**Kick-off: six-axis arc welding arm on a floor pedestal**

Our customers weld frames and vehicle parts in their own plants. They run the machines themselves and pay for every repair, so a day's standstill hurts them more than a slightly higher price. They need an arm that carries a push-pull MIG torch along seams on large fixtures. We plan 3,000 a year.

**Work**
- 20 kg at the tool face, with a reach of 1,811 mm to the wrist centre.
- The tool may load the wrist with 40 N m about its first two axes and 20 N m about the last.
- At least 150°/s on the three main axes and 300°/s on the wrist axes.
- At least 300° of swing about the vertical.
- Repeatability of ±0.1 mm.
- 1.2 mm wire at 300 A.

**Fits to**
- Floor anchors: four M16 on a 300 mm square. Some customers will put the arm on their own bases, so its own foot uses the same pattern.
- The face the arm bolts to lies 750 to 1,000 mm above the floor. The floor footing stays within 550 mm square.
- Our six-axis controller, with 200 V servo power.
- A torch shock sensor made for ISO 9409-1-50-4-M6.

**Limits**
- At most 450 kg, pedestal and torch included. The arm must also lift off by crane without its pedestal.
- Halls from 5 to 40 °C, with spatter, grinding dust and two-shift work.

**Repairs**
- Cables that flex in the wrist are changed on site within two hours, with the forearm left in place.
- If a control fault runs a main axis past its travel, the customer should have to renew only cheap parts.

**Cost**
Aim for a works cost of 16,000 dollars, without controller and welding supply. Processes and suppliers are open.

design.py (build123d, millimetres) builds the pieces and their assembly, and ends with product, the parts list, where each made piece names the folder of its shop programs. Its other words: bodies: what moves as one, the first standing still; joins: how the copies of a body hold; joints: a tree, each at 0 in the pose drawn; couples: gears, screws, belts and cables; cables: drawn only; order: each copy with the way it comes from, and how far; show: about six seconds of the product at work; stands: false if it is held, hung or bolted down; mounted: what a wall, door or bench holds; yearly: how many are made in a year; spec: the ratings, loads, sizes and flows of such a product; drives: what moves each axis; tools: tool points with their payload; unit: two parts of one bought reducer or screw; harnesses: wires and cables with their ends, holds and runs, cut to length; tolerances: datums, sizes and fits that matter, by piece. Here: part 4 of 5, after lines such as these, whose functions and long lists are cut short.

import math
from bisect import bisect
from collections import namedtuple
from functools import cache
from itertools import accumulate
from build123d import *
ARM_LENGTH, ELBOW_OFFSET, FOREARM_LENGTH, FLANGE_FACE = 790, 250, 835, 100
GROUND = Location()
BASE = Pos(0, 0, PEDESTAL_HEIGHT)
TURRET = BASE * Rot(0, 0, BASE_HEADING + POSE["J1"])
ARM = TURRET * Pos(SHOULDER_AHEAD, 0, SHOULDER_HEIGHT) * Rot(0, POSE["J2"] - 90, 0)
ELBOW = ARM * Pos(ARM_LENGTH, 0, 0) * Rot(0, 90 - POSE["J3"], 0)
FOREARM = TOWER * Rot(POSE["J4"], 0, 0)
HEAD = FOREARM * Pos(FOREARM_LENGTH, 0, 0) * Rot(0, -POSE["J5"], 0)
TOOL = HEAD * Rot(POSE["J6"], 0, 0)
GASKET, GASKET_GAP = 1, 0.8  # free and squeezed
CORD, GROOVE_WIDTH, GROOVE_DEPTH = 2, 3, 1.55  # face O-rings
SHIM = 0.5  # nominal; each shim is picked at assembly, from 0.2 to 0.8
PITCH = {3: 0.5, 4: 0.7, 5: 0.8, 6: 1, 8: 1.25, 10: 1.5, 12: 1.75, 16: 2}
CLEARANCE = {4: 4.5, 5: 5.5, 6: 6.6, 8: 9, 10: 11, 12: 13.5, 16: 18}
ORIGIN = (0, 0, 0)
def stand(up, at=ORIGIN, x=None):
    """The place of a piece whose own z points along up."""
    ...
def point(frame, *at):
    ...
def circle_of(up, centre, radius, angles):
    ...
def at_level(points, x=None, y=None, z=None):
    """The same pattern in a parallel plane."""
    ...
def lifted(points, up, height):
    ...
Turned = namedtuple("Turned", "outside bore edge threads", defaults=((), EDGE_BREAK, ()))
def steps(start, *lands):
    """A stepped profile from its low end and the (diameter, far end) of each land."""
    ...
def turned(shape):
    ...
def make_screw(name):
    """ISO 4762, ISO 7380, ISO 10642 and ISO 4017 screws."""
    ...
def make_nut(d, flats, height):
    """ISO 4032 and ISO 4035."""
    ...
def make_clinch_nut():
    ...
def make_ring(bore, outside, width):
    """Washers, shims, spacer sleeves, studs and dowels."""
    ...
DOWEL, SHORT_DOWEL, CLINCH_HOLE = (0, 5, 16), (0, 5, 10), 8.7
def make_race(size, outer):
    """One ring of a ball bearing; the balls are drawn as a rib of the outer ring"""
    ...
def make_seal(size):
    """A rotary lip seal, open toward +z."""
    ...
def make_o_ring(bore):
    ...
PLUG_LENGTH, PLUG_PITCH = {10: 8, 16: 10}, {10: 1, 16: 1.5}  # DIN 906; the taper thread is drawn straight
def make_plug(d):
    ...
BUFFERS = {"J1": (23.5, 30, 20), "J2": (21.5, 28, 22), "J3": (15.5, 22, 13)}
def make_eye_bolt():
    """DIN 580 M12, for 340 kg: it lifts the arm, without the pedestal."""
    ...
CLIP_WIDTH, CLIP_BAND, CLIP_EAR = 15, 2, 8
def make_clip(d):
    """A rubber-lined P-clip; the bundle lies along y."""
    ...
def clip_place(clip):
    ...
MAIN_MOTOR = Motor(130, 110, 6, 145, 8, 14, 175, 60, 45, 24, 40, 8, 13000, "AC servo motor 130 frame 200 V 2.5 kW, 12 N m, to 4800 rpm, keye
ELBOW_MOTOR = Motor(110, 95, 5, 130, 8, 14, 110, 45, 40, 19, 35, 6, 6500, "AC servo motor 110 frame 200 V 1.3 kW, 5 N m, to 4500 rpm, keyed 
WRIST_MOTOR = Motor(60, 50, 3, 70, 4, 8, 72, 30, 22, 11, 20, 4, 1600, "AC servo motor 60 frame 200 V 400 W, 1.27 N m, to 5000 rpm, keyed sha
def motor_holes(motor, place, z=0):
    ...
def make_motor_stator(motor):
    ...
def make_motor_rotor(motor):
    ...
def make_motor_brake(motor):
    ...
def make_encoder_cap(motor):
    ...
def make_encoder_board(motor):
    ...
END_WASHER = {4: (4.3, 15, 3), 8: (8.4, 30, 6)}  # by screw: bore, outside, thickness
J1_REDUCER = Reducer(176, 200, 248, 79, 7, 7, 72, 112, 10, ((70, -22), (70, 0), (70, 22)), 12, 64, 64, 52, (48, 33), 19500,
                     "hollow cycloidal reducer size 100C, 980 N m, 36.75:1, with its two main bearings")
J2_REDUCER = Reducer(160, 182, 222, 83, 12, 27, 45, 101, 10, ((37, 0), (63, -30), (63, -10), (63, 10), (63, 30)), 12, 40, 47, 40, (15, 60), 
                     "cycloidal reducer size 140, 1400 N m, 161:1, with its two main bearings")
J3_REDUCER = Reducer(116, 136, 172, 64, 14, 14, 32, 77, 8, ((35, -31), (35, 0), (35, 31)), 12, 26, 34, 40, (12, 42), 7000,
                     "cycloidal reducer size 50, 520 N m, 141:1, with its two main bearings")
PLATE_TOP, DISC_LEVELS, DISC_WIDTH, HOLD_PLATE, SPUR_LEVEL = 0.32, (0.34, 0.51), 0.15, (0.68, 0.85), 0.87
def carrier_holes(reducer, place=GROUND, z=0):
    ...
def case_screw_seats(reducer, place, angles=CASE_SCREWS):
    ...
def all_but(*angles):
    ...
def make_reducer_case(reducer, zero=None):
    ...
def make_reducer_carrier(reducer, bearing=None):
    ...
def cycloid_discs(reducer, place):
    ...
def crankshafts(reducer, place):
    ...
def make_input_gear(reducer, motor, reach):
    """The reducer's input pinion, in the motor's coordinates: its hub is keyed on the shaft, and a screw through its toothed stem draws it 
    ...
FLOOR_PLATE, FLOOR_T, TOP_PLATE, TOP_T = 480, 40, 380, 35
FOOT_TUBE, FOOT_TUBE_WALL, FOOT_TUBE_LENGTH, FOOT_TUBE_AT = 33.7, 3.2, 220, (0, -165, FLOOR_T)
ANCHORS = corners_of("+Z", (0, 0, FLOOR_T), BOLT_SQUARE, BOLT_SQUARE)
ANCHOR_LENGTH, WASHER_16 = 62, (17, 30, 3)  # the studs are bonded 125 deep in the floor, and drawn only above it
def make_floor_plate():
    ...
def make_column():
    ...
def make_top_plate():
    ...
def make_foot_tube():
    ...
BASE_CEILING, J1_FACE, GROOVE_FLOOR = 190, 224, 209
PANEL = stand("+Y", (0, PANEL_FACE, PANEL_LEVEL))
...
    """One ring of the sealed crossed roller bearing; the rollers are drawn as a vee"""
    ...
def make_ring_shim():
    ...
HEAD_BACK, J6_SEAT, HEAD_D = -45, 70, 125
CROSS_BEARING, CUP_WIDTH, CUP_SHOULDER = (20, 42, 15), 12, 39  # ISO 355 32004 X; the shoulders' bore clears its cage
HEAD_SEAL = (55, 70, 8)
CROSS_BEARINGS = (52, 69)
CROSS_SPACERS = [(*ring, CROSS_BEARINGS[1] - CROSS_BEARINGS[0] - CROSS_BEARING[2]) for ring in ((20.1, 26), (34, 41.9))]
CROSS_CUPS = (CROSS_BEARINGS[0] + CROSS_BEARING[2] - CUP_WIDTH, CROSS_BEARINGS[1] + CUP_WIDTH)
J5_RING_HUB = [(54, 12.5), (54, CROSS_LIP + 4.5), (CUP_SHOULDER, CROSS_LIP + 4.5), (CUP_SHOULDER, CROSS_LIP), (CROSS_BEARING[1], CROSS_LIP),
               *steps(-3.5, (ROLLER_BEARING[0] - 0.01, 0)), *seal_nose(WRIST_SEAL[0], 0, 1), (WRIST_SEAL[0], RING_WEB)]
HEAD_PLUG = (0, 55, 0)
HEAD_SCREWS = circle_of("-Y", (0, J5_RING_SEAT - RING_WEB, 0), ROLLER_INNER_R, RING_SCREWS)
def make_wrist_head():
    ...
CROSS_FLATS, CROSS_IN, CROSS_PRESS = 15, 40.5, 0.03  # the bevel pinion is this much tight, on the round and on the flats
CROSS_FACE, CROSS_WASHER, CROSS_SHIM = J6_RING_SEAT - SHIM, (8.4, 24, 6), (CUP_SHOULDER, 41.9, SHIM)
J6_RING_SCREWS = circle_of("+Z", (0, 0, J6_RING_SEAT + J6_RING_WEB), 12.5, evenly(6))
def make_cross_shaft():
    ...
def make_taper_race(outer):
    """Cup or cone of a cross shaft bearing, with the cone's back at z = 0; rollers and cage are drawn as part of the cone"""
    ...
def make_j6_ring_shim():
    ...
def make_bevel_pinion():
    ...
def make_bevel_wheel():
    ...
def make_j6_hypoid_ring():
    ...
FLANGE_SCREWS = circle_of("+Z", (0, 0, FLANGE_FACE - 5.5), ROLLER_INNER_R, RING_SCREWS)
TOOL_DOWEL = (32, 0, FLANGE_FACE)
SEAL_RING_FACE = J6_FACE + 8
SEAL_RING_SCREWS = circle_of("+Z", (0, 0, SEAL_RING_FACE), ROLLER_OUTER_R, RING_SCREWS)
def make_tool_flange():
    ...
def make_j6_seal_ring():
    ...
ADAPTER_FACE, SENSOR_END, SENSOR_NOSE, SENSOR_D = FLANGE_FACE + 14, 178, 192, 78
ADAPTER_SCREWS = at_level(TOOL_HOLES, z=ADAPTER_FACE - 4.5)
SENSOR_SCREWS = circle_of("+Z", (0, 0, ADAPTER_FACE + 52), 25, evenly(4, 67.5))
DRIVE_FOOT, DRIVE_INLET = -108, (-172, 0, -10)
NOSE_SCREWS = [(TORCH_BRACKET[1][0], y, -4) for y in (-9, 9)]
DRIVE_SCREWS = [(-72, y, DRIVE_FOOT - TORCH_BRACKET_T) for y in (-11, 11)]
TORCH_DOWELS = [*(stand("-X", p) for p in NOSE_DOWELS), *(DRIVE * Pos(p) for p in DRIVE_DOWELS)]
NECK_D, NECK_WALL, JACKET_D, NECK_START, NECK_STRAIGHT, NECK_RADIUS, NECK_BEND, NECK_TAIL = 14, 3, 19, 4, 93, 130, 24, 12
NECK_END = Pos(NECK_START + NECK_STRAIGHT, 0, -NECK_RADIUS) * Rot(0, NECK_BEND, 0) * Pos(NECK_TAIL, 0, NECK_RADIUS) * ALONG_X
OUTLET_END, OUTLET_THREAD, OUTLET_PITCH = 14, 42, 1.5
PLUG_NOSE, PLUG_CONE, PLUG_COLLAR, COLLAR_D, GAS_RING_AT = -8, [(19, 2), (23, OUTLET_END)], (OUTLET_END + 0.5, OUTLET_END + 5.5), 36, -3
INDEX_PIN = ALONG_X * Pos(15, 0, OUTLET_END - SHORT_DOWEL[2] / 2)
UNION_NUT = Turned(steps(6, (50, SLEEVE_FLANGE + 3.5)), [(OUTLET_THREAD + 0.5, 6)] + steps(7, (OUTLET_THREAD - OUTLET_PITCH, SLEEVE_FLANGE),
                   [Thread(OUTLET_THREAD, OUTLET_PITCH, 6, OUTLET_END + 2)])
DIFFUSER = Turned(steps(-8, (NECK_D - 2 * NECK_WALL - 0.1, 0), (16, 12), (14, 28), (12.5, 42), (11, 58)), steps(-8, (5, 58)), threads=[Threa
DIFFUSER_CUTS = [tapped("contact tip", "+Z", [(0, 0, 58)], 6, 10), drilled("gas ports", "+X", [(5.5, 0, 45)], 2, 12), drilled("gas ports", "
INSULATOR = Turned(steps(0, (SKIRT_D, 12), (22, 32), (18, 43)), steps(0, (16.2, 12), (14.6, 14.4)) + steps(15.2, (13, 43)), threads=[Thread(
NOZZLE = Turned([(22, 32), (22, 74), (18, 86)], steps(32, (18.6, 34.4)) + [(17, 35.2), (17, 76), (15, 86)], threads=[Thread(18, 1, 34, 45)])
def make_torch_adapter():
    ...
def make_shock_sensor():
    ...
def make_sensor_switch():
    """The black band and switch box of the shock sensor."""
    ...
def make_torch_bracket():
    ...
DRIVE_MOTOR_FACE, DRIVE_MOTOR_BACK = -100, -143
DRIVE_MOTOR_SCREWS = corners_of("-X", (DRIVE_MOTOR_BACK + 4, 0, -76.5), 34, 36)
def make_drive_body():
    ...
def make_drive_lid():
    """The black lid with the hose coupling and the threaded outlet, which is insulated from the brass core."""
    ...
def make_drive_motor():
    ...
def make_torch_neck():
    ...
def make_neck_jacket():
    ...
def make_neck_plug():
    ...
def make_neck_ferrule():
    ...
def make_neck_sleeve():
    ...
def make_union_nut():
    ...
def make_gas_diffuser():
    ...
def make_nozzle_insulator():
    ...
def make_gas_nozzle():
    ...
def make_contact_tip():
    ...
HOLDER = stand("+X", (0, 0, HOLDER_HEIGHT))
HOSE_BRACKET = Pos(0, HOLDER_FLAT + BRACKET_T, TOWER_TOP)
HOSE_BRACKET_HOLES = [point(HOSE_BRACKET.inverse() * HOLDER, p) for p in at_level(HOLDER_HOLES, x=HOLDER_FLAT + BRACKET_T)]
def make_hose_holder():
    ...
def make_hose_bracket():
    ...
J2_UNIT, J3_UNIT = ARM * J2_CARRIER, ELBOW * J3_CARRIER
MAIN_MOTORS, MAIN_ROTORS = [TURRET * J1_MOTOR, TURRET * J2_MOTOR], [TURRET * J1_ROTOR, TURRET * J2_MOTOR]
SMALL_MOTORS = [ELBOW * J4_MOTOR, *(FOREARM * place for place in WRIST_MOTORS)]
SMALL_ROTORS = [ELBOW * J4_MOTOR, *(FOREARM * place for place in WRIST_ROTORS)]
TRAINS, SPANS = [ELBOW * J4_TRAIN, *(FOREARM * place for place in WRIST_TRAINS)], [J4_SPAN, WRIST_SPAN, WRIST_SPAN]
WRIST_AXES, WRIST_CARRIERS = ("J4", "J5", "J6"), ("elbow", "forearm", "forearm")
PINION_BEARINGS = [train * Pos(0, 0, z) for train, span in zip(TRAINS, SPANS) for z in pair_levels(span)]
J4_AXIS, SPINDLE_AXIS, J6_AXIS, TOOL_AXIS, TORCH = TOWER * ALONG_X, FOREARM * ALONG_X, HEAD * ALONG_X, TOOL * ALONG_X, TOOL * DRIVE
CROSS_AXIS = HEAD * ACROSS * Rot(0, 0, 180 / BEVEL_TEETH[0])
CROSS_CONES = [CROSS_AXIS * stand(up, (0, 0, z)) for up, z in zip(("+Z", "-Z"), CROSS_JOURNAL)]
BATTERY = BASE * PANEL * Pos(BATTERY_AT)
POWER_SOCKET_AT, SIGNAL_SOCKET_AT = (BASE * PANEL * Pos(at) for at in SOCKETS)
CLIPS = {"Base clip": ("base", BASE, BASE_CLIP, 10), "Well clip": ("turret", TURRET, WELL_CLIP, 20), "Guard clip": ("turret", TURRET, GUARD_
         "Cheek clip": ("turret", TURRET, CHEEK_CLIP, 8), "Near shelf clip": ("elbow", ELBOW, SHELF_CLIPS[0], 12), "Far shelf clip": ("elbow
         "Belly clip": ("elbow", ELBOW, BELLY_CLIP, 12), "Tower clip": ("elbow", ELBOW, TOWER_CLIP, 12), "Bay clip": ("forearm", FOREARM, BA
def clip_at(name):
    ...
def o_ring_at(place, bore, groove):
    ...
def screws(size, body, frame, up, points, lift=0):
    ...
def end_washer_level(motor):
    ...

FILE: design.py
SCREWS = {
    "Base bolt": screws("ISO4017 M16x45", "base", BASE, "+Z", BASE_BOLTS, WASHER_16[2]),
    "Panel screw": screws("ISO7380 M5x12", "base", BASE * PANEL, "+Z", PANEL_SCREWS),
    "Socket screw": screws("ISO4762 M4x8", "base", BASE * PANEL, "+Z", SOCKET_SCREWS + BATTERY_SCREWS, SOCKET_FLANGE),
    "Earth screw": screws("ISO7380 M4x6", "base", BASE * PANEL, "-Z", [EARTH_STUD], EARTH_WASHER[2]),
    "Base earth screw": screws("ISO7380 M4x8", "base", BASE, "-Z", [BASE_EARTH], EARTH_WASHER[2]),
    "Battery lid screw": screws("ISO7380 M4x10", "base", BATTERY, "+Z", LID_SCREWS, 3),
    "J1 carrier screw": screws("ISO4762 M12x55", "base", BASE, "-Z", at_level(carrier_holes(J1_REDUCER), z=BASE_CEILING)),
    "Pipe screw": screws("ISO4762 M5x16", "base", BASE, "-Z", PIPE_SCREWS[2:]),
    "Hanger screw": screws("ISO4762 M5x20", "base", BASE, "-Z", PIPE_SCREWS[:2], BRACKET_T),
    "J1 case screw": screws("ISO4762 M10x70", "turret", TURRET, "-Z", case_screw_seats(J1_REDUCER, J1_CASE, all_but(J1_NO_SCREW))),
    "Centre gear screw, thread lock": screws("ISO10642 M6x25", "J1 sun", TURRET * SUN, "+Z", CENTRE_GEAR_SCREWS),
    "J1 pinion screw, thread lock": screws("ISO4762 M8x25", "J1 rotor", MAIN_ROTORS[0], "-Z", [(0, 0, end_washer_level(MAIN_MOTOR))]),
    "J1 motor screw": screws("ISO4762 M8x30", "turret", TURRET, "+Z", motor_holes(MAIN_MOTOR, J1_MOTOR), MAIN_MOTOR.flange),
    "J2 motor screw": screws("ISO4762 M8x30", "turret", TURRET, "+Y", motor_holes(MAIN_MOTOR, J2_MOTOR), MAIN_MOTOR.flange),
    "J2 input screw, thread lock": screws("ISO4762 M8x40", "J2 rotor", MAIN_ROTORS[1], "-Z", [ORIGIN], J2_INPUT_REACH),
    "J2 case screw": screws("ISO4762 M10x25", "turret", TURRET, "-Y", case_screw_seats(J2_REDUCER, J2_CASE)),
    "Guard screw, thread lock": screws("ISO7380 M6x12", "turret", TURRET * GUARD, "+Z", GUARD_SCREWS),
    "Mast screw, thread lock": screws("ISO7380 M6x16", "turret", TURRET * MAST, "-Z", MAST_SCREWS),
    "J2 carrier screw": screws("ISO4762 M12x40", "lower arm", ARM, "-Y", at_level(carrier_holes(J2_REDUCER, J2_CARRIER), y=POCKET_FLOOR)),
    "J3 case screw": screws("ISO4762 M8x25", "lower arm", ARM, "+Y", case_screw_seats(J3_REDUCER, J3_CASE)),
    "Duct screw": screws("ISO7380 M4x40", "lower arm", ARM, "-Y", DUCT_SCREWS),
    "J3 carrier screw": screws("ISO4762 M12x40", "elbow", ELBOW, "+Y", at_level(carrier_holes(J3_REDUCER, J3_CARRIER), y=J3_BOLT_SEAT), PRESSURE_RING_T),
    "J3 motor screw": screws("ISO4762 M8x30", "elbow", ELBOW, "+Y", motor_holes(ELBOW_MOTOR, J3_MOTOR), ELBOW_MOTOR.flange),
    "J3 input screw, thread lock": screws("ISO4762 M6x110", "J3 rotor", ELBOW * J3_MOTOR, "-Z", [ORIGIN], J3_INPUT_REACH),
    "Front retainer screw": screws("ISO4762 M4x16", "elbow", J4_AXIS, "+Z", FRONT_RETAINER_SCREWS),
    "Rear retainer screw": screws("ISO4762 M5x20", "elbow", J4_AXIS, "-Z", REAR_RETAINER_SCREWS),
    "J4 mount screw": screws("ISO4762 M5x40", "elbow", TRAINS[0], "-Z", J4_MOUNT_SCREWS),
    "J4 cover screw": screws("ISO7380 M4x10", "elbow", ELBOW * Pos(0, 0, SHELF_FACE), "-Z", J4_COVER_SCREWS),
    "Hose bracket screw, thread lock": screws("ISO7380 M6x12", "elbow", ELBOW, "+Z", HOSE_BRACKET_SCREWS, BRACKET_T),
    "Holder screw": screws("ISO7380 M6x16", "elbow", ELBOW * HOSE_BRACKET, "+Y", HOSE_BRACKET_HOLES),
    "Connector clip screw": screws("ISO7380 M6x20", "elbow", ELBOW, "+Y", [CONNECTOR_CLIP.seat], CLIP_BAND),
    "Spindle screw": screws("ISO4762 M6x80", "forearm", FOREARM, "-X", circle_of("+X", (J4_RING_SEAT, 0, 0), SPINDLE_SCREW_R, RING_SCREWS), RING_WEB),
    "Cover edge screw": screws("ISO4762 M4x16", "forearm", FOREARM, "-Y", EDGE_SCREWS),
    "Cover end screw": screws("ISO4762 M5x45", "forearm", FOREARM, "-Y", END_SCREWS),
    "Mount screw": screws("ISO4762 M6x60", "forearm", FOREARM, "+X", MOUNT_SCREWS),
    "Wrist screw": screws("ISO4762 M6x45", "forearm", FOREARM, "-X", WRIST_SCREWS),
    "J5 bearing screw": screws("ISO10642 M5x20", "forearm", FOREARM, "-Y", J5_BEARING_SCREWS),
    "Cap screw": screws("ISO4762 M4x10", "forearm", FOREARM * CAP, "+Z", CAP_SCREWS),
    "Head screw": screws("ISO4762 M5x35", "wrist head", HEAD, "-Y", HEAD_SCREWS),
    "Seal ring screw": screws("ISO4762 M5x35", "wrist head", J6_AXIS, "+Z", SEAL_RING_SCREWS),
    "Bevel pinion screw, thread lock": screws("ISO7380 M8x20", "cross shaft", CROSS_AXIS, "-Z", [(0, 0, CROSS_IN - 0.5)], CROSS_WASHER[2]),
    "J6 ring screw, thread lock": screws("ISO4762 M6x16", "cross shaft", CROSS_AXIS, "+Z", J6_RING_SCREWS),
    "Flange screw": screws("ISO4762 M5x35", "flange", TOOL_AXIS, "+Z", FLANGE_SCREWS),
    "Adapter screw": screws("ISO4762 M4x16", "flange", TOOL_AXIS, "+Z", ADAPTER_SCREWS),

    "Sensor screw": screws("ISO4762 M6x60", "flange", TOOL_AXIS, "+Z", SENSOR_SCREWS),
    "Torch bracket screw": screws("ISO4762 M6x30", "flange", TOOL, "+X", NOSE_SCREWS),
    "Torch drive screw": screws("ISO4762 M6x20", "flange", TORCH, "-Z", DRIVE_SCREWS),
    "Torch motor screw": screws("ISO4762 M4x50", "flange", TORCH, "-X", DRIVE_MOTOR_SCREWS),
    **{f"{name} screw": screws(f"ISO7380 M6x{length}", body, frame, clip.up, [clip.seat], CLIP_BAND) for name, (body, frame, clip, length) in CLIPS.items()},
}
for axis, carrier, train, stator, rotor in zip(WRIST_AXES, WRIST_CARRIERS, TRAINS, SMALL_MOTORS, SMALL_ROTORS):
    SCREWS[f"{axis} pinion screw, thread lock"] = screws("ISO7380 M4x12", f"{axis} rotor", rotor, "-Z", [(0, 0, end_washer_level(WRIST_MOTOR))])
    SCREWS[f"{axis} motor screw"] = screws("ISO4762 M4x16", carrier, stator, "+Z", motor_holes(WRIST_MOTOR, GROUND), WRIST_MOTOR.flange)

PLUGS = {
    "J1 grease plug": screws(10, "turret", TURRET, TURRET_PLUG_WAY, [TURRET_PLUG]),
    "J1 outlet plug": screws(10, "turret", TURRET, "+Y", [PAD_PLUG]),
    "J2 inlet plug": screws(10, "turret", TURRET, "+Y", [CHEEK_PLUG]),
    "Arm grease plug": screws(10, "lower arm", ARM, "-Y", [*ARM_PLUGS, J3_PLUG]),
    "J3 outlet plug": screws(10, "elbow", ELBOW, "-X", [HEEL_PLUG]),
    "J4 outlet plug": screws(10, "elbow", ELBOW, "-Y", ELBOW_PLUGS[:1]),
    "J4 inlet plug": screws(10, "elbow", ELBOW, "+Y", ELBOW_PLUGS[1:]),
    "J4 drain plug": screws(16, "elbow", ELBOW, "-Y", [POCKET_PLUG]),
    "J4 bottom plug": screws(10, "elbow", TRAINS[0], "-Z", [BOTTOM_PLUG]),
    "Bay drain plug": screws(10, "forearm", FOREARM, "-Y", [BAY_PLUG]),
    "Wrist inlet plug": screws(10, "forearm", FOREARM, "+Y", [MOUNT_PLUG]),
    "Wrist cap plug": screws(16, "forearm", FOREARM * CAP, CAP_PLUG_WAY, [CAP_PLUG]),
    "Head plug": screws(16, "wrist head", HEAD, "+Y", [HEAD_PLUG]),
}


def fitted(name):
    piece = make_screw(SCREWS[name].size) if name in SCREWS else make_plug(PLUGS[name].size)
    return [place * piece for place in (SCREWS | PLUGS)[name].places]


DOWELS = [frame * stand(up, p) * Pos(0, 0, -DOWEL[2] / 2)
          for frame, up, pair in ((TRAINS[0], "-Z", J4_MOUNT_DOWELS), (FOREARM, "+X", FOREARM_DOWELS), (FOREARM, "-X", WRIST_DOWELS)) for p in pair]

if __name__ == "__main__":
    assembly = Compound(children=[
        GROUND * make_floor_plate(),  # Floor plate-1
        Pos(0, 0, FLOOR_T) * make_column(),  # Column-1
        BASE * Pos(0, 0, -TOP_T) * make_top_plate(),  # Top plate-1
        Pos(FOOT_TUBE_AT) * make_foot_tube(),  # Foot tube-1
        *[Pos(p) * turned(Turned(steps(-ANCHOR_LENGTH, (16, 0)), edge=0.6)) for p in at_level(ANCHORS, z=ANCHOR_LENGTH)],  # Anchor stud
        *[Pos(p) * make_ring(*WASHER_16) for p in ANCHORS],  # Anchor washer
        *[Pos(p) * make_nut(16, 24, 14.8) for p in lifted(ANCHORS, "+Z", WASHER_16[2])],  # Anchor nut
        BASE * make_base(),  # Base-1
        BASE * STOP_BLOCK * make_j1_stop_block(),  # J1 stop block-1
        *[BASE * Pos(p) * make_ring(*WASHER_16) for p in BASE_BOLTS],  # Base washer
        BASE * PANEL * make_connector_panel(),  # Connector panel-1
        POWER_SOCKET_AT * make_socket_housing(),  # Power socket housing-1
        POWER_SOCKET_AT * make_socket_insert(POWER_CONTACTS),  # Power socket insert-1
        POWER_SOCKET_AT * make_plug_hood(),  # Power plug hood-1
        SIGNAL_SOCKET_AT * make_socket_housing(),  # Socket housing-1
        SIGNAL_SOCKET_AT * make_socket_insert(SIGNAL_CONTACTS),  # Socket insert-1
        SIGNAL_SOCKET_AT * make_plug_hood(),  # Plug hood-1
        BATTERY * make_battery_box(),  # Battery box-1
        *[BATTERY * Pos(p) * make_ring(0, CELL_D, CELL_LENGTH) for p in CELLS],  # Cell
        BATTERY * Pos(0, 0, CELL_FLOOR + CELL_LENGTH) * make_battery_lid(),  # Battery lid-1
        BASE * make_cable_pipe(),  # Cable pipe-1
        BASE * HANGER * make_cable_hanger(),  # Cable hanger-1
        BASE * stand("-Y", BASE_CLIP.seat) * Pos(0, 0, BRACKET_T) * make_clinch_nut(),  # Base clip nut-1
        *[place * make_ring(*EARTH_WASHER) for place in (BASE * PANEL * stand("-Z", EARTH_STUD), BASE * stand("-Z", BASE_EARTH))],  # Earth washer
        o_ring_at(BASE, PIPE_D + 2, BASE_CEILING),  # Pipe O-ring-1
        o_ring_at(BASE * J1_CARRIER, CARRIER_RINGS["J1"], -GROOVE_DEPTH),  # J1 carrier O-ring-1
        BASE * J1_CARRIER * make_reducer_carrier(J1_REDUCER, SUN_BEARING),  # J1 reducer carrier-1
        *cycloid_discs(J1_REDUCER, BASE * J1_CARRIER),  # J1 cycloid disc
        *crankshafts(J1_REDUCER, BASE * J1_CARRIER),  # J1 crankshaft
        TURRET * J1_CASE * make_reducer_case(J1_REDUCER, -J1_CASE_TURN),  # J1 reducer case-1
        o_ring_at(TURRET, J1_REDUCER.body + CORD, TURRET_FACE - GROOVE_DEPTH),  # J1 reducer O-ring-1
        TURRET * SUN * make_j1_sun(),  # J1 input gear-1
        TURRET * SUN * make_j1_centre_gear(),  # J1 centre gear-1
        TURRET * Pos(0, 0, SUN_FOOT) * make_race(SUN_BEARING, False),  # J1 input bearing inner ring-1
        TURRET * Pos(0, 0, SUN_FOOT) * make_race(SUN_BEARING, True),  # J1 input bearing outer ring-1
        TURRET * Pos(0, 0, SUN_NECK) * make_race(SUN_BEARING, False),  # Sun bearing inner ring-1
        TURRET * Pos(0, 0, SUN_NECK) * make_race(SUN_BEARING, True),  # Sun bearing outer ring-1
        TURRET * Pos(0, 0, SUN_NECK + SUN_BEARING[2] + SUN_END_PLAY) * make_ring(*SUN_SHIM),  # Sun bearing shim-1
        TURRET * stand("-Z", (0, 0, PIPE_SEAL_TOP)) * make_seal(PIPE_SEAL),  # Pipe seal-1
        TURRET * make_turret(),  # Turret-1
        TURRET * Pos(*J1_PIN_AT[:2]) * make_j1_stop_pin(),  # J1 stop pin-1
        TURRET * Pos(*J1_PIN_AT[:2], J1_PIN_TIP) * make_ring(*BUFFERS["J1"]),  # J1 buffer-1
        TURRET * Pos(EYE_BOLT_AT) * make_eye_bolt(),  # Eye bolt-1
        TURRET * GUARD * make_cable_guard(),  # Cable guard-1
        TURRET * MAST * make_cable_mast(),  # Cable mast-1
        TURRET * stand("+Y", WELL_CLIP.seat) * make_ring(*WELL_SPACER),  # Well clip spacer-1
        *[place * make_motor_stator(MAIN_MOTOR) for place in MAIN_MOTORS],  # Main motor stator
        *[place * make_motor_rotor(MAIN_MOTOR) for place in MAIN_ROTORS],  # Main motor rotor
        *[place * make_motor_brake(MAIN_MOTOR) for place in MAIN_MOTORS],  # Main motor brake
        *[place * make_encoder_cap(MAIN_MOTOR) for place in MAIN_MOTORS],  # Main motor encoder
        *[place * make_encoder_board(MAIN_MOTOR) for place in MAIN_MOTORS],  # Main motor encoder board
        *[o_ring_at(place, MAIN_MOTOR.pilot + CORD, 0) for place in MAIN_MOTORS],  # Main motor O-ring
        MAIN_ROTORS[0] * make_j1_pinion(),  # J1 pinion-1
        MAIN_ROTORS[0] * Pos(0, 0, end_washer_level(MAIN_MOTOR)) * make_ring(*END_WASHER[8]),  # J1 pinion washer-1
        TURRET * J2_CASE * make_reducer_case(J2_REDUCER),  # J2 reducer case-1
        o_ring_at(TURRET * J2_CASE, J2_REDUCER.body + CORD, J2_REDUCER.flange_z1 - GROOVE_DEPTH),  # J2 reducer O-ring-1
        o_ring_at(J2_UNIT, CARRIER_RINGS["J2"], -GROOVE_DEPTH),  # J2 carrier O-ring-1
        J2_UNIT * make_reducer_carrier(J2_REDUCER),  # J2 reducer carrier-1
        *cycloid_discs(J2_REDUCER, J2_UNIT),  # J2 cycloid disc
        *crankshafts(J2_REDUCER, J2_UNIT),  # J2 crankshaft
        MAIN_ROTORS[1] * make_input_gear(J2_REDUCER, MAIN_MOTOR, J2_INPUT_REACH),  # J2 input gear-1
        ARM * make_lower_arm(),  # Lower arm-1
        ARM * stand("+Y", J2_PIN_AT) * make_j2_stop_pin(),  # J2 stop pin-1
        ARM * stand("-Y", J2_PIN_AT) * Pos(0, 0, -J2_PIN_FREE) * make_ring(*BUFFERS["J2"]),  # J2 buffer-1
        ARM * DUCT * make_harness_cover(),  # Harness cover-1
        *[ARM * place * make_harness_clamp() for place in CLAMPS],  # Harness clamp
        *[ARM * place * stand("+X", (LINER_START, 0, 0)) * make_clamp_liner() for place in CLAMPS],  # Clamp liner
        *[ARM * stand("-Y", p) * make_ring(4.3, 8, DUCT_HEIGHT) for p in at_level(DUCT_SCREWS, y=ARM_OUTER)],  # Duct spacer
        ARM * J3_CASE * make_reducer_case(J3_REDUCER, J3_ZERO_ANGLE - 90),  # J3 reducer case-1
        o_ring_at(ARM * J3_CASE, J3_REDUCER.body + CORD, J3_REDUCER.flange_z1 - GROOVE_DEPTH),  # J3 reducer O-ring-1
        J3_UNIT * make_reducer_carrier(J3_REDUCER),  # J3 reducer carrier-1
        *cycloid_discs(J3_REDUCER, J3_UNIT),  # J3 cycloid disc
        *crankshafts(J3_REDUCER, J3_UNIT),  # J3 crankshaft
        ELBOW * J3_MOTOR * make_input_gear(J3_REDUCER, ELBOW_MOTOR, J3_INPUT_REACH),  # J3 input gear-1
        ELBOW * make_elbow_housing(),  # Elbow housing-1
        ELBOW * stand("+Y", (0, J3_BOLT_SEAT, 0)) * make_j3_pressure_ring(),  # J3 pressure ring-1
        ARM * stand("+Y", J3_PIN_AT) * make_j3_stop_pin(),  # J3 stop pin-1
        ARM * stand("-Y", J3_PIN_AT) * Pos(0, 0, -J3_PIN_FREE) * make_ring(*BUFFERS["J3"]),  # J3 buffer-1
        o_ring_at(J3_UNIT, CARRIER_RINGS["J3"], -GROOVE_DEPTH),  # J3 carrier O-ring-1
        ELBOW * J3_MOTOR * make_motor_stator(ELBOW_MOTOR),  # Elbow motor stator-1
        ELBOW * J3_MOTOR * make_motor_rotor(ELBOW_MOTOR),  # Elbow motor rotor-1
        ELBOW * J3_MOTOR * make_motor_brake(ELBOW_MOTOR),  # Elbow motor brake-1
        ELBOW * J3_MOTOR * make_encoder_cap(ELBOW_MOTOR),  # Elbow motor encoder-1
        ELBOW * J3_MOTOR * make_encoder_board(ELBOW_MOTOR),  # Elbow motor encoder board-1
        o_ring_at(ELBOW * J3_MOTOR, ELBOW_MOTOR.pilot + CORD, 0),  # Elbow motor O-ring-1
        *[place * make_motor_stator(WRIST_MOTOR) for place in SMALL_MOTORS],  # Wrist motor stator
        *[place * make_motor_rotor(WRIST_MOTOR) for place in SMALL_ROTORS],  # Wrist motor rotor
        *[place * make_motor_brake(WRIST_MOTOR) for place in SMALL_MOTORS],  # Wrist motor brake
        *[place * make_encoder_cap(WRIST_MOTOR) for place in SMALL_MOTORS],  # Wrist motor encoder
        *[place * make_encoder_board(WRIST_MOTOR) for place in SMALL_MOTORS],  # Wrist motor encoder board
        *[o_ring_at(place, WRIST_MOTOR.pilot + CORD, 0) for place in SMALL_MOTORS],  # Wrist motor O-ring
        *[place * make_wrist_motor_pinion() for place in SMALL_ROTORS],  # Wrist motor pinion
        *[place * Pos(0, 0, end_washer_level(WRIST_MOTOR)) * make_ring(*END_WASHER[4]) for place in SMALL_ROTORS],  # Pinion washer
        *[train * make_wheel_key() for train in TRAINS],  # Wheel key
        *[train * make_wrist_spur_wheel() for train in TRAINS],  # Wrist spur wheel
        *[train * stand("-Z", (0, 0, WRIST_WHEEL.z0)) * make_nut(*WHEEL_NUT) for train in TRAINS],  # Wheel nut, thread lock
        *[train * make_bearing_lock_ring() for train in TRAINS],  # Bearing lock ring
        *[train * Pos(0, 0, span - PINION_SHOULDER) * make_ring(*GEAR_SHIM) for train, span in zip(TRAINS, SPANS)],  # Pinion shim
        *[place * make_race(PINION_BEARING, False) for place in PINION_BEARINGS],  # Pinion bearing inner ring
        *[place * make_race(PINION_BEARING, True) for place in PINION_BEARINGS],  # Pinion bearing outer ring
        *[train * Pos(0, 0, TAIL_SEAT) * make_race(TAIL_BEARING, False) for train in TRAINS],  # Tail bearing inner ring
        *[train * Pos(0, 0, TAIL_SEAT) * make_race(TAIL_BEARING, True) for train in TRAINS],  # Tail bearing outer ring
        TRAINS[0] * make_j4_bearing_spacer(),  # J4 bearing spacer-1
        *[train * make_wrist_bearing_spacer() for train in TRAINS[1:]],  # Wrist bearing spacer
        TRAINS[0] * make_j4_shaft_spacer(),  # J4 shaft spacer-1
        *[train * make_wrist_shaft_spacer() for train in TRAINS[1:]],  # Wrist shaft spacer
        TRAINS[0] * make_hypoid_pinion(J4_SPAN, HYPOIDS["J4"]),  # J4 hypoid pinion-1
        TRAINS[1] * make_hypoid_pinion(WRIST_SPAN, HYPOIDS["J5"]),  # J5 hypoid pinion-1
        TRAINS[2] * make_hypoid_pinion(WRIST_SPAN, HYPOIDS["J6"]),  # J6 hypoid pinion-1
        TRAINS[0] * make_j4_motor_mount(),  # J4 motor mount-1
        *[place * make_ring(*DOWEL) for place in DOWELS],  # Dowel
        ELBOW * Pos(0, 0, SHELF_FACE) * make_j4_motor_cover(),  # J4 motor cover-1
        SPINDLE_AXIS * make_j4_spindle(),  # J4 spindle-1
        FOREARM * stand("-X", (J4_RING_SEAT, 0, 0)) * make_hypoid_ring(HYPOIDS["J4"], J4_RING_HUB, 6, SPINDLE_SCREW_R),  # J4 hypoid ring gear-1
        J4_AXIS * Pos(0, 0, J4_FRONT_SHOULDER) * make_race(J4_FRONT_BEARING, False),  # J4 front bearing inner ring-1
        J4_AXIS * Pos(0, 0, J4_FRONT_SHOULDER) * make_race(J4_FRONT_BEARING, True),  # J4 front bearing outer ring-1
        J4_AXIS * stand("-Z", (0, 0, J4_REAR_SHOULDER)) * make_race(J4_REAR_BEARING, False),  # J4 rear bearing inner ring-1
        J4_AXIS * stand("-Z", (0, 0, J4_REAR_SHOULDER)) * make_race(J4_REAR_BEARING, True),  # J4 rear bearing outer ring-1
        J4_AXIS * Pos(0, 0, J4_FRONT_SHOULDER + J4_FRONT_BEARING[2]) * make_ring(*J4_FRONT_SHIM),  # J4 front shim-1
        SPINDLE_AXIS * Pos(0, 0, J4_REAR_SHOULDER) * make_ring(*J4_REAR_SHIM),  # J4 rear shim-1
        SPINDLE_AXIS * Pos(0, 0, J4_RING_SEAT) * make_j4_ring_shim(),  # J4 ring shim-1
        SPINDLE_AXIS * stand("-Z", (0, 0, SPINDLE_NUT_FACE)) * make_spindle_nut(),  # Spindle nut, thread lock-1
        SPINDLE_AXIS * Pos(0, 0, SPINDLE_START) * make_j4_cable_bush(),  # J4 cable bush-1
        *[o_ring_at(J4_AXIS, J4_FRONT_BEARING[1], z) for z in (TOWER_FRONT - GROOVE_DEPTH, TOWER_BACK)],  # Retainer O-ring
        J4_AXIS * make_j4_front_retainer(),  # J4 front retainer-1
        J4_AXIS * make_j4_rear_retainer(),  # J4 rear retainer-1
        J4_AXIS * stand("-Z", (0, 0, FRONT_RETAINER_FACE - 3)) * make_seal(J4_FRONT_SEAL),  # J4 front seal-1
        J4_AXIS * Pos(0, 0, SPINDLE_START) * make_seal(J4_REAR_SEAL),  # J4 rear seal-1
        FOREARM * make_forearm(),  # Forearm-1
        FOREARM * stand("-Y", (0, BAY_RIM + (GASKET - GASKET_GAP) / 2, 0)) * make_forearm_gasket(),  # Forearm gasket-1
        FOREARM * make_forearm_cover(),  # Forearm cover-1
        FOREARM * make_wrist_motor_mount(),  # Wrist motor mount-1
        FOREARM * make_wrist_housing(),  # Wrist housing-1
        FOREARM * CAP_SEAT * Pos(0, 0, (GASKET_GAP - GASKET) / 2) * make_wrist_cap_gasket(),  # Wrist cap gasket-1
        FOREARM * CAP * make_wrist_cap(),  # Wrist cap-1
        FOREARM * stand("-Y", (FOREARM_LENGTH, HEAD_SEAT, 0)) * Rot(0, 0, RING_SCREWS[0]) * make_roller_race(True, 5),  # J5 bearing outer ring-1
        HEAD * stand("-Y", (0, HEAD_SEAT, 0)) * make_roller_race(False, CLEARANCE[5]),  # J5 bearing inner ring-1
        FOREARM * stand("-Y", (FOREARM_LENGTH, GEAR_FLOOR + WRIST_SEAL[2], 0)) * make_seal(WRIST_SEAL),  # J5 seal-1
        *[place * make_ring_shim() for place in (HEAD * stand("-Y", (0, J5_BEARING_FACE, 0)), TOOL_AXIS * Pos(0, 0, J6_SEAT - SHIM))],  # Ring shim
        HEAD * stand("-Y", (0, J5_RING_SEAT, 0)) * make_hypoid_ring(HYPOIDS["J5"], J5_RING_HUB, 5, ROLLER_INNER_R),  # J5 hypoid ring gear-1
        HEAD * make_wrist_head(),  # Wrist head-1
        J6_AXIS * Pos(0, 0, HEAD_BACK) * make_seal(HEAD_SEAL),  # Head seal-1
        *[place * make_taper_race(False) for place in CROSS_CONES],  # Cross bearing inner ring
        *[place * make_taper_race(True) for place in CROSS_CONES],  # Cross bearing outer ring
        CROSS_AXIS * Pos(0, 0, CROSS_BEARINGS[0] + CROSS_BEARING[2]) * make_ring(*CROSS_SPACERS[0]),  # Cone spacer-1
        CROSS_AXIS * Pos(0, 0, CROSS_BEARINGS[0] + CROSS_BEARING[2]) * make_ring(*CROSS_SPACERS[1]),  # Cup spacer-1
        *[CROSS_AXIS * Pos(0, 0, z) * make_ring(*CROSS_SHIM) for z in (CROSS_CUPS[0] - SHIM, CROSS_CUPS[1])],  # Cross bearing shim
        CROSS_AXIS * Pos(0, 0, CROSS_FACE) * make_j6_ring_shim(),  # J6 ring shim-1
        CROSS_AXIS * make_cross_shaft(),  # Cross shaft-1
        CROSS_AXIS * make_j6_hypoid_ring(),  # J6 hypoid ring gear-1
        CROSS_AXIS * make_bevel_pinion(),  # Bevel pinion-1
        CROSS_AXIS * stand("-Z", (0, 0, CROSS_IN - 0.5)) * make_ring(*CROSS_WASHER),  # Cross shaft washer-1
        TOOL_AXIS * make_bevel_wheel(),  # Bevel wheel-1
        J6_AXIS * Pos(0, 0, J6_SEAT) * make_roller_race(True, CLEARANCE[5]),  # J6 bearing outer ring-1
        TOOL_AXIS * Pos(0, 0, J6_SEAT) * make_roller_race(False, CLEARANCE[5]),  # J6 bearing inner ring-1

        J6_AXIS * make_j6_seal_ring(),  # J6 seal ring-1
        J6_AXIS * stand("-Z", (0, 0, SEAL_RING_FACE - 1.5)) * make_seal(WRIST_SEAL),  # Flange seal-1
        TOOL_AXIS * make_tool_flange(),  # Tool flange-1
        TOOL_AXIS * Pos(TOOL_DOWEL) * Pos(0, 0, -DOWEL[2] / 2) * make_ring(*DOWEL),  # Tool dowel-1
        TOOL_AXIS * make_torch_adapter(),  # Torch adapter-1
        TOOL_AXIS * make_shock_sensor(),  # Shock sensor-1
        TOOL_AXIS * make_sensor_switch(),  # Shock sensor band-1
        TOOL * make_torch_bracket(),  # Torch bracket-1
        *[TOOL * place * Pos(0, 0, -SHORT_DOWEL[2] / 2) * make_ring(*SHORT_DOWEL) for place in TORCH_DOWELS],  # Torch dowel
        TORCH * make_drive_body(),  # Torch drive body-1
        TORCH * make_drive_lid(),  # Torch drive lid-1
        TORCH * make_drive_motor(),  # Torch drive motor-1
        TORCH * INDEX_PIN * make_ring(*SHORT_DOWEL),  # Index pin-1
        TORCH * ALONG_X * Pos(0, 0, GAS_RING_AT) * make_o_ring(PLUG_CONE[0][0]),  # Gas O-ring-1
        TORCH * ALONG_X * make_neck_plug(),  # Neck plug-1
        TORCH * make_torch_neck(),  # Torch neck-1
        TORCH * make_neck_jacket(),  # Neck jacket-1
        TORCH * ALONG_X * make_neck_sleeve(),  # Neck sleeve-1
        TORCH * ALONG_X * make_union_nut(),  # Union nut-1
        TORCH * NECK_END * make_gas_diffuser(),  # Gas diffuser-1
        TORCH * NECK_END * make_nozzle_insulator(),  # Nozzle insulator-1
        TORCH * NECK_END * make_neck_ferrule(),  # Neck ferrule-1
        TORCH * NECK_END * make_contact_tip(),  # Contact tip-1
        TORCH * NECK_END * make_gas_nozzle(),  # Gas nozzle-1
        ELBOW * HOSE_BRACKET * make_hose_bracket(),  # Hose bracket-1
        ELBOW * HOLDER * make_hose_holder(),  # Hose holder-1
        clip_at("Base clip"),  # Base clip-1
        clip_at("Well clip"),  # Well clip-1
        clip_at("Guard clip"),  # Guard clip-1
        clip_at("Cheek clip"),  # Cheek clip-1
        clip_at("Near shelf clip"),  # Near shelf clip-1
        clip_at("Far shelf clip"),  # Far shelf clip-1
        clip_at("Belly clip"),  # Belly clip-1
        clip_at("Tower clip"),  # Tower clip-1
        clip_at("Bay clip"),  # Bay clip-1
        ELBOW * CONNECTOR * make_elbow_socket(),  # Elbow socket-1
        ELBOW * CONNECTOR * make_elbow_plug(),  # Elbow plug-1
        ELBOW * clip_place(CONNECTOR_CLIP) * make_clip(CONNECTOR_D),  # Connector clip-1
        ELBOW * stand("-Y", CONNECTOR_CLIP.seat) * make_ring(*CONNECTOR_SPACER),  # Connector clip spacer-1
        *fitted("Base bolt"),  # Base bolt
        *fitted("Panel screw"),  # Panel screw
        *fitted("Socket screw"),  # Socket screw
        *fitted("Earth screw"),  # Earth screw
        *fitted("Base earth screw"),  # Base earth screw
        *fitted("Battery lid screw"),  # Battery lid screw
        *fitted("J1 carrier screw"),  # J1 carrier screw
        *fitted("Pipe screw"),  # Pipe screw
        *fitted("Hanger screw"),  # Hanger screw
        *fitted("J1 case screw"),  # J1 case screw
        *fitted("Centre gear screw, thread lock"),  # Centre gear screw, thread lock
        *fitted("J1 pinion screw, thread lock"),  # J1 pinion screw, thread lock
        *fitted("J1 motor screw"),  # J1 motor screw
        *fitted("J2 motor screw"),  # J2 motor screw
        *fitted("J2 input screw, thread lock"),  # J2 input screw, thread lock
        *fitted("J2 case screw"),  # J2 case screw
        *fitted("Guard screw, thread lock"),  # Guard screw, thread lock
        *fitted("Mast screw, thread lock"),  # Mast screw, thread lock
        *fitted("J2 carrier screw"),  # J2 carrier screw
        *fitted("J3 case screw"),  # J3 case screw
        *fitted("Duct screw"),  # Duct screw
        *fitted("J3 carrier screw"),  # J3 carrier screw
        *fitted("J3 motor screw"),  # J3 motor screw
        *fitted("J3 input screw, thread lock"),  # J3 input screw, thread lock
        *fitted("Front retainer screw"),  # Front retainer screw
        *fitted("Rear retainer screw"),  # Rear retainer screw
        *fitted("J4 mount screw"),  # J4 mount screw
        *fitted("J4 cover screw"),  # J4 cover screw
        *fitted("Hose bracket screw, thread lock"),  # Hose bracket screw, thread lock
        *fitted("Holder screw"),  # Holder screw
        *fitted("Spindle screw"),  # Spindle screw
        *fitted("Cover edge screw"),  # Cover edge screw
        *fitted("Cover end screw"),  # Cover end screw
        *fitted("Mount screw"),  # Mount screw
        *fitted("Wrist screw"),  # Wrist screw
        *fitted("J5 bearing screw"),  # J5 bearing screw
        *fitted("Cap screw"),  # Cap screw
        *fitted("Head screw"),  # Head screw
        *fitted("Seal ring screw"),  # Seal ring screw
        *fitted("Bevel pinion screw, thread lock"),  # Bevel pinion screw, thread lock
        *fitted("J6 ring screw, thread lock"),  # J6 ring screw, thread lock
        *fitted("Flange screw"),  # Flange screw
        *fitted("Adapter screw"),  # Adapter screw
        *fitted("Sensor screw"),  # Sensor screw
        *fitted("Torch bracket screw"),  # Torch bracket screw
        *fitted("Torch drive screw"),  # Torch drive screw
        *fitted("Torch motor screw"),  # Torch motor screw
        *fitted("Base clip screw"),  # Base clip screw
        *fitted("Well clip screw"),  # Well clip screw
        *fitted("Guard clip screw"),  # Guard clip screw
        *fitted("Cheek clip screw"),  # Cheek clip screw
        *fitted("Near shelf clip screw"),  # Near shelf clip screw
        *fitted("Far shelf clip screw"),  # Far shelf clip screw
        *fitted("Belly clip screw"),  # Belly clip screw
        *fitted("Tower clip screw"),  # Tower clip screw
        *fitted("Connector clip screw"),  # Connector clip screw
        *fitted("Bay clip screw"),  # Bay clip screw
        *fitted("J4 pinion screw, thread lock"),  # J4 pinion screw, thread lock
        *fitted("J4 motor screw"),  # J4 motor screw
        *fitted("J5 pinion screw, thread lock"),  # J5 pinion screw, thread lock
        *fitted("J5 motor screw"),  # J5 motor screw
        *fitted("J6 pinion screw, thread lock"),  # J6 pinion screw, thread lock
        *fitted("J6 motor screw"),  # J6 motor screw
        *fitted("J1 grease plug"),  # J1 grease plug
        *fitted("J1 outlet plug"),  # J1 outlet plug
        *fitted("J2 inlet plug"),  # J2 inlet plug
        *fitted("Arm grease plug"),  # Arm grease plug
        *fitted("J3 outlet plug"),  # J3 outlet plug
        *fitted("J4 outlet plug"),  # J4 outlet plug
        *fitted("J4 inlet plug"),  # J4 inlet plug
        *fitted("J4 drain plug"),  # J4 drain plug
        *fitted("J4 bottom plug"),  # J4 bottom plug
        *fitted("Bay drain plug"),  # Bay drain plug
        *fitted("Wrist inlet plug"),  # Wrist inlet plug
        *fitted("Wrist cap plug"),  # Wrist cap plug
        *fitted("Head plug"),  # Head plug
    ])


# ---------------------------------------------------------------- the product
YELLOW, GREY, BLACK = "#f7c90f paint", "#48443f paint", "black paint"
IRON, CAST_ALLOY, BAR_ALLOY, MILD, SHEET, GEAR_STEEL, SHAFT_STEEL = "cast iron", "aluminium A356", "aluminium 6061-T6", "mild steel S235", "steel DC01", "case-hardening steel 16MnCr5", "alloy steel 42CrMo4"


def each(name, count=None, first=1):
    return [f"{name}-{first + k}" for k in range(count or len((SCREWS | PLUGS)[name].places))]


def one(*names):
    return [f"{name}-1" for name in names]


def thread(d, start, end, male=False, pitch=None):
    return {"male": male, "d": d, "pitch": pitch or PITCH[d], "from": start, "to": end}


def holes_for(d, points, up, depth):
    return [thread(d, a, b) for a, b in zip(points, lifted(points, up, -depth))]


def threads_of(shape):
    return [thread(t.d, (0, 0, t.start), (0, 0, t.end), t.male, t.pitch) for t in shape.threads]


def lock_threads(*trains):
    return [thread(LOCK_THREAD.d, point(train, ORIGIN), point(train, 0, 0, LOCK_TAP_DEPTH), pitch=LOCK_THREAD.pitch) for train in trains]


def made(name, material, finish, **more):
    return {name: {"folder": name.lower().replace(" ", "_"), "material": material, "finish": finish, **more}}


def bought(what, finish="steel", **more):
    return {"bought": what, "finish": finish, **more}


def by(size):
    return " x ".join(f"{v:g}" for v in size)


def o_ring(bore):
    return {"bought": f"ORING {bore}x{CORD}"}


def motor_pieces(kind, motor):
    share = lambda f: round(f * motor.grams)
    return {f"{kind} motor stator": bought(motor.name, BLACK, grams=share(0.55)),
            f"{kind} motor rotor": bought(motor.name, grams=share(0.27), threads=holes_for(motor.end_screw, [(0, 0, -motor.shaft_l)], "-Z", 2.5 * motor.end_screw)),
            f"{kind} motor brake": bought(motor.name, BLACK, grams=share(0.15)),
            f"{kind} motor encoder": bought(motor.name, "#c0201c plastic", grams=share(0.027)),
            f"{kind} motor encoder board": bought(motor.name, "green plastic", grams=share(0.003)),
            f"{kind} motor O-ring": o_ring(motor.pilot + CORD)}


def reducer_pieces(axis, reducer, input_threads=()):
    share = lambda f: round(f * reducer.grams)
    return {f"{axis} reducer case": bought(reducer.name, BLACK, grams=share(0.4)),
            f"{axis} reducer carrier": bought(reducer.name, grams=share(0.34), threads=holes_for(reducer.bolt, carrier_holes(reducer), "-Z", PLATE_TOP * reducer.length - 2)),
            f"{axis} cycloid disc": bought(reducer.name, grams=share(0.08)),
            f"{axis} crankshaft": bought(reducer.name, grams=share(0.02)),
            f"{axis} input gear": bought(reducer.name, threads=list(input_threads)),
            f"{axis} reducer O-ring": o_ring(reducer.body + CORD), f"{axis} carrier O-ring": o_ring(CARRIER_RINGS[axis])}


def bearing_pieces(name, what, **outer):
    return {f"{name} inner ring": bought(what), f"{name} outer ring": bought(what, **outer)}


def lip_seal(size):
    return bought(f"rotary shaft seal {by(size)}, type A, NBR", "black rubber", material="rubber NBR")


def shim(size):
    return bought(f"shim ring {by(size)}, steel")


def buffer(axis, finish):
    return bought(f"urethane buffer sleeve {by(BUFFERS[axis])}, 90 Shore A", finish, material="TPU")


HYPOID_SETS = {axis: f"{axis} hypoid reducer set {h.teeth // h.starts}:1, ring {h.outer}, offset {HYPOID_OFFSET}, hardened, ground and lapped as a pair" for axis, h in HYPOIDS.items()}
BEVEL_SET = "hardened and lapped bevel gear pair, module 2, 28 and 42 teeth"
TORCH_DRIVE = "push-pull MIG torch drive, 1.2 mm wire, 350 A"
SENSOR = "torch shock sensor, insulated, for ISO 9409-1-50-4-M6"
POWER_SOCKET = "heavy-duty bulkhead connector size 16 B, EEE pattern, 40 crimp contacts for 0.14 to 4 mm2, 16 A, 500 V"
SOCKET = "heavy-duty bulkhead connector size 16 B, DD pattern, 72 crimp contacts for 0.14 to 2.5 mm2, 10 A, 250 V"
ELBOW_CONNECTOR = "sealed bayonet cable connector MIL-DTL-26482, shell 16, 26 crimp contacts, 7.5 A, 600 V"
SOCKET_COPIES = {"power": one("Power socket housing", "Power socket insert", "Power plug hood"), "signal": one("Socket housing", "Socket insert", "Plug hood")}
BATTERY_BOX = "panel battery box for 4 R14 cells, with six pairs of leads and a 0.5 A resettable fuse"

PIECES = {
    **made("Floor plate", MILD, BLACK), **made("Column", MILD, BLACK), **made("Top plate", MILD, BLACK), **made("Foot tube", MILD, BLACK),
    **made("Base", IRON, GREY), **made("Connector panel", MILD, GREY), **made("Cable pipe", "steel C45", "steel"), **made("Cable hanger", SHEET, "zinc steel"),
    **made("J1 centre gear", SHAFT_STEEL, "steel"), **made("J1 pinion", GEAR_STEEL, "steel"),
    **made("Turret", IRON, YELLOW), **made("Cable guard", MILD, YELLOW),
    **made("Lower arm", "ductile iron", YELLOW), **made("Harness cover", SHEET, YELLOW), **made("Harness clamp", SHEET, YELLOW), **made("Clamp liner", "rubber NBR", "black rubber"),
    **made("Elbow housing", CAST_ALLOY, YELLOW, threads=lock_threads(J4_TRAIN)), **made("J4 motor mount", BAR_ALLOY, "aluminium"), **made("J4 motor cover", "ABS V0", YELLOW.replace("paint", "plastic")),
    **made("J4 spindle", SHAFT_STEEL, "steel", threads=threads_of(J4_SPINDLE)), **made("J4 front retainer", BAR_ALLOY, YELLOW), **made("J4 rear retainer", BAR_ALLOY, YELLOW),
    **made("Wrist motor pinion", GEAR_STEEL, "steel"), **made("Wrist spur wheel", GEAR_STEEL, "steel"),
    **made("Bearing lock ring", "free-cutting steel 11SMnPb30", "steel", threads=threads_of(LOCK_RING)),
    **made("J4 bearing spacer", BAR_ALLOY, "aluminium"), **made("Wrist bearing spacer", BAR_ALLOY, "aluminium"), **made("J4 shaft spacer", MILD, "steel"), **made("Wrist shaft spacer", MILD, "steel"),
    **made("Forearm", CAST_ALLOY, YELLOW), **made("Forearm cover", CAST_ALLOY, YELLOW), **made("Forearm gasket", "rubber NBR", "black rubber"),
    **made("Wrist motor mount", CAST_ALLOY, YELLOW), **made("Wrist housing", CAST_ALLOY, YELLOW, threads=lock_threads(*WRIST_TRAINS)),
    **made("Wrist cap", CAST_ALLOY, YELLOW), **made("Wrist cap gasket", "rubber NBR", "black rubber"), **made("Wrist head", CAST_ALLOY, YELLOW),
    **made("Cross shaft", SHAFT_STEEL, "steel"), **made("Tool flange", SHAFT_STEEL, "blackened steel"), **made("J6 seal ring", "steel C45", "blackened steel"),
    **made("Torch adapter", BAR_ALLOY, "aluminium"), **made("Torch bracket", "aluminium 6063-T6", "aluminium"),
    **made("Torch neck", "copper", "copper"), **made("Neck sleeve", "phenolic laminate", "black plastic"), **made("Union nut", "brass C360", BLACK, threads=threads_of(UNION_NUT)),
    **made("Gas diffuser", "brass C360", "brass", threads=threads_of(DIFFUSER) + holes_for(6, DIFFUSER_CUTS[0].points, "+Z", DIFFUSER_CUTS[0].depth)),
    **made("Gas nozzle", "copper", "copper", threads=threads_of(NOZZLE)),
    **made("Hose bracket", SHEET, BLACK), **made("Hose holder", "acetal (POM)", "black plastic"),
    **made("Neck plug", "brass C360", "brass"), **made("Neck ferrule", "brass C360", "brass"), **made("Cable mast", MILD, YELLOW),
    **made("J1 stop pin", SHAFT_STEEL, "blackened steel"), **made("J1 stop block", SHAFT_STEEL, "blackened steel"), **made("J2 stop pin", SHAFT_STEEL, "blackened steel"),
    **made("J3 stop pin", SHAFT_STEEL, "blackened steel"), **made("J4 ring shim", "stainless steel 304", "steel"), **made("J4 cable bush", "phenolic laminate", "black plastic"),
    **made("J3 pressure ring", SHAFT_STEEL, "steel"), **made("Ring shim", "stainless steel 304", "steel"), **made("J6 ring shim", "stainless steel 304", "steel"),
    **motor_pieces("Main", MAIN_MOTOR), **motor_pieces("Elbow", ELBOW_MOTOR), **motor_pieces("Wrist", WRIST_MOTOR),
    **reducer_pieces("J1", J1_REDUCER, holes_for(6, at_level(CENTRE_GEAR_SCREWS, z=CENTRE_GEAR.z0), "+Z", 9)),
    **reducer_pieces("J2", J2_REDUCER), **reducer_pieces("J3", J3_REDUCER),
    **{f"{axis} hypoid pinion": bought(what, threads=[thread(WHEEL_NUT[0], (0, 0, PINION_END), (0, 0, WRIST_WHEEL.z0 + 0.5), True, WHEEL_NUT_PITCH)]) for axis, what in HYPOID_SETS.items()},
    **{f"{axis} hypoid ring gear": bought(what) for axis, what in HYPOID_SETS.items()},
    "Bevel pinion": bought(BEVEL_SET + ": pinion"), "Bevel wheel": bought(BEVEL_SET + ": wheel", threads=holes_for(5, at_level(FLANGE_SCREWS, z=J6_SEAT - SHIM), "+Z", 12.5)),
    **bearing_pieces("J1 input bearing", J1_REDUCER.name), **bearing_pieces("Sun bearing", f"ball bearing 6814, {by(SUN_BEARING)}"),
    **bearing_pieces("Pinion bearing", f"angular contact ball bearing 7202 B, {by(PINION_BEARING)}, matched in pairs for light preload, back to back"),
    **bearing_pieces("Tail bearing", f"ball bearing 6902, {by(TAIL_BEARING)}"),
    **bearing_pieces("J4 front bearing", f"angular contact ball bearing 7917, {by(J4_FRONT_BEARING)}"),
    **bearing_pieces("J4 rear bearing", f"angular contact ball bearing 7911, {by(J4_REAR_BEARING)}"),
    "Spindle nut, thread lock": bought("slotted lock nut DIN 981 KM 11, M55 x 2", threads=[thread(SPINDLE_NUT[0], ORIGIN, (0, 0, SPINDLE_NUT[2]), pitch=SPINDLE_NUT_PITCH)]),
    **bearing_pieces("Cross bearing", f"tapered roller bearing 32004, {by(CROSS_BEARING)}, matched in pairs, back to back"),
    **{name: bought(f"ground spacer ring {by(size)}, supplied with the bearing pair") for name, size in zip(("Cone spacer", "Cup spacer"), CROSS_SPACERS)},
    **bearing_pieces("J5 bearing", f"bolted crossed roller bearing {by(ROLLER_BEARING)}, sealed, tapped outer ring, static 29.5 kN",
                     threads=holes_for(5, circle_of("+Z", ORIGIN, ROLLER_OUTER_R, RING_SCREWS), "-Z", ROLLER_BEARING[2])),
    **bearing_pieces("J6 bearing", f"bolted crossed roller bearing {by(ROLLER_BEARING)}, through holes, static 29.5 kN"),
    "Pipe seal": lip_seal(PIPE_SEAL), "J4 front seal": lip_seal(J4_FRONT_SEAL), "J4 rear seal": lip_seal(J4_REAR_SEAL), "Head seal": lip_seal(HEAD_SEAL),
    "J5 seal": lip_seal(WRIST_SEAL), "Flange seal": lip_seal(WRIST_SEAL),
    "Pipe O-ring": o_ring(PIPE_D + 2), "Retainer O-ring": o_ring(J4_FRONT_BEARING[1]), "Gas O-ring": o_ring(PLUG_CONE[0][0]),
    "Neck jacket": bought(f"glass-braided silicone hose {NECK_D} x {JACKET_D}, for 250 C", "black rubber", material="silicone"),
    "Pinion shim": shim(GEAR_SHIM), "Sun bearing shim": shim(SUN_SHIM), "Cross bearing shim": shim(CROSS_SHIM), "J4 front shim": shim(J4_FRONT_SHIM), "J4 rear shim": shim(J4_REAR_SHIM),
    "J1 buffer": buffer("J1", "black rubber"), "J2 buffer": buffer("J2", "black rubber"), "J3 buffer": buffer("J3", "#e0b010 plastic"),
    "Base clip nut": bought("CLINCH M6", "zinc steel"), "Earth washer": bought("serrated lock washer DIN 6798 A 4.3", "zinc steel"),
    "Anchor stud": bought(f"ROD M16x{ANCHOR_LENGTH}", "blackened steel"), "Anchor nut": bought("ISO4032 M16", "blackened steel"),
    "Anchor washer": bought("ISO7089 M16", "blackened steel"), "Base washer": bought("ISO7089 M16", "blackened steel"),
    "J1 pinion washer": bought(f"hardened shaft end washer {by(END_WASHER[8])}"), "Cross shaft washer": bought(f"hardened shaft end washer {by(CROSS_WASHER)}"),
    "Wheel key": bought("parallel key DIN 6885 B 4 x 4 x 8"), "Pinion washer": bought(f"hardened shaft end washer {by(END_WASHER[4])}"), "Wheel nut, thread lock": bought("ISO4035 M10x1"),
    "Dowel": bought("ISO2338 5x16"), "Tool dowel": bought("ISO2338 5x16"), "Torch dowel": bought("ISO2338 5x10"), "Index pin": bought("ISO2338 5x10"),
    "Duct spacer": bought("spacer sleeve 4.3 x 8 x 30", "zinc steel"),
    **{f"{name} clip spacer": bought(f"spacer sleeve {by(size)}", "zinc steel") for name, size in (("Well", WELL_SPACER), ("Connector", CONNECTOR_SPACER))},
    "Connector clip": bought(f"rubber-lined P-clip {CONNECTOR_D} x {CLIP_WIDTH}", "blackened steel", grams=CONNECTOR_D),
    "Eye bolt": bought("lifting eye bolt DIN 580 M12", "blackened steel", threads=[thread(12, ORIGIN, (0, 0, -20.5), True)]),
    "Socket housing": bought(SOCKET, "grey paint", grams=110), "Socket insert": bought(SOCKET, "grey plastic", grams=70), "Plug hood": bought(SOCKET, "grey paint", grams=230),
    "Power socket housing": bought(POWER_SOCKET, "grey paint", grams=110), "Power socket insert": bought(POWER_SOCKET, "grey plastic", grams=90),
    "Power plug hood": bought(POWER_SOCKET, "grey paint", grams=230),
    "Elbow socket": bought(ELBOW_CONNECTOR, BLACK, grams=45), "Elbow plug": bought(ELBOW_CONNECTOR, BLACK, grams=50),
    "Battery box": bought(BATTERY_BOX, "black plastic", grams=70, threads=holes_for(4, LID_SCREWS, "+Z", 10)), "Battery lid": bought("lid of the panel battery box", "black plastic", grams=12),
    "Cell": bought("alkaline cell R14 1.5 V", grams=66),
    "Shock sensor": bought(SENSOR, "#6b625a paint", grams=900, threads=holes_for(6, [(y, z, SENSOR_NOSE) for _, y, z in NOSE_SCREWS], "+Z", 13)),
    "Shock sensor band": bought(SENSOR, "black plastic", grams=40),
    "Torch drive body": bought(TORCH_DRIVE, "#8d8480 paint", grams=800,
                               threads=holes_for(6, at_level(DRIVE_SCREWS, z=DRIVE_FOOT), "-Z", 15) + holes_for(4, at_level(DRIVE_MOTOR_SCREWS, x=DRIVE_MOTOR_FACE), "-X", 14)),
    "Torch drive lid": bought(TORCH_DRIVE, "black plastic", grams=350, threads=[thread(OUTLET_THREAD, (2, 0, 0), (OUTLET_END, 0, 0), True, OUTLET_PITCH)]),
    "Torch drive motor": bought("wire feed gear motor 42 V 60 W with encoder", BLACK, grams=450),
    "Contact tip": bought("MIG contact tip M6 for 1.2 mm wire", "copper", material="copper", threads=[thread(6, (0, 0, 58), (0, 0, 50), True)]),
    "Nozzle insulator": bought("MIG nozzle insulator of silicone-bonded mica, for 500 C, M14 x 1 inside and M18 x 1 outside", "#2e1f19 plastic", material="mica", grams=12, threads=threads_of(INSULATOR)),
    **{name: bought(f"rubber-lined P-clip {clip.d} x {CLIP_WIDTH}", "blackened steel", grams=clip.d) for name, (_, _, clip, _) in CLIPS.items()},
    **{name: bought(group.size, "blackened steel") for name, group in SCREWS.items()},
    **{name: bought(f"screw plug DIN 906 M{group.size} x {PLUG_PITCH[group.size]}", "blackened steel",
                    threads=[thread(group.size, ORIGIN, (0, 0, -PLUG_LENGTH[group.size]), True, PLUG_PITCH[group.size])]) for name, group in PLUGS.items()},
}


def motor_case(kind, k):
    return [f"{kind} motor {part}-{k}" for part in ("stator", "brake", "encoder", "encoder board")]


def pins(k):
    return each("Dowel", 2, 2 * k - 1)


def reducer_core(axis):
    return [f"{axis} reducer carrier-1", *each(f"{axis} cycloid disc", 2), *each(f"{axis} crankshaft", 3)]


MOTORS = {"J1": ("Main", 1), "J2": ("Main", 2), "J3": ("Elbow", 1), "J4": ("Wrist", 1), "J5": ("Wrist", 2), "J6": ("Wrist", 3)}
MOTOR_PINIONS = dict(zip(WRIST_AXES, each("Wrist motor pinion", 3)))
SPACERS = {"J4": "J4 bearing spacer-1", "J5": "Wrist bearing spacer-1", "J6": "Wrist bearing spacer-2"}
SHAFT_SPACERS = {axis: copy.replace("bearing", "shaft") for axis, copy in SPACERS.items()}
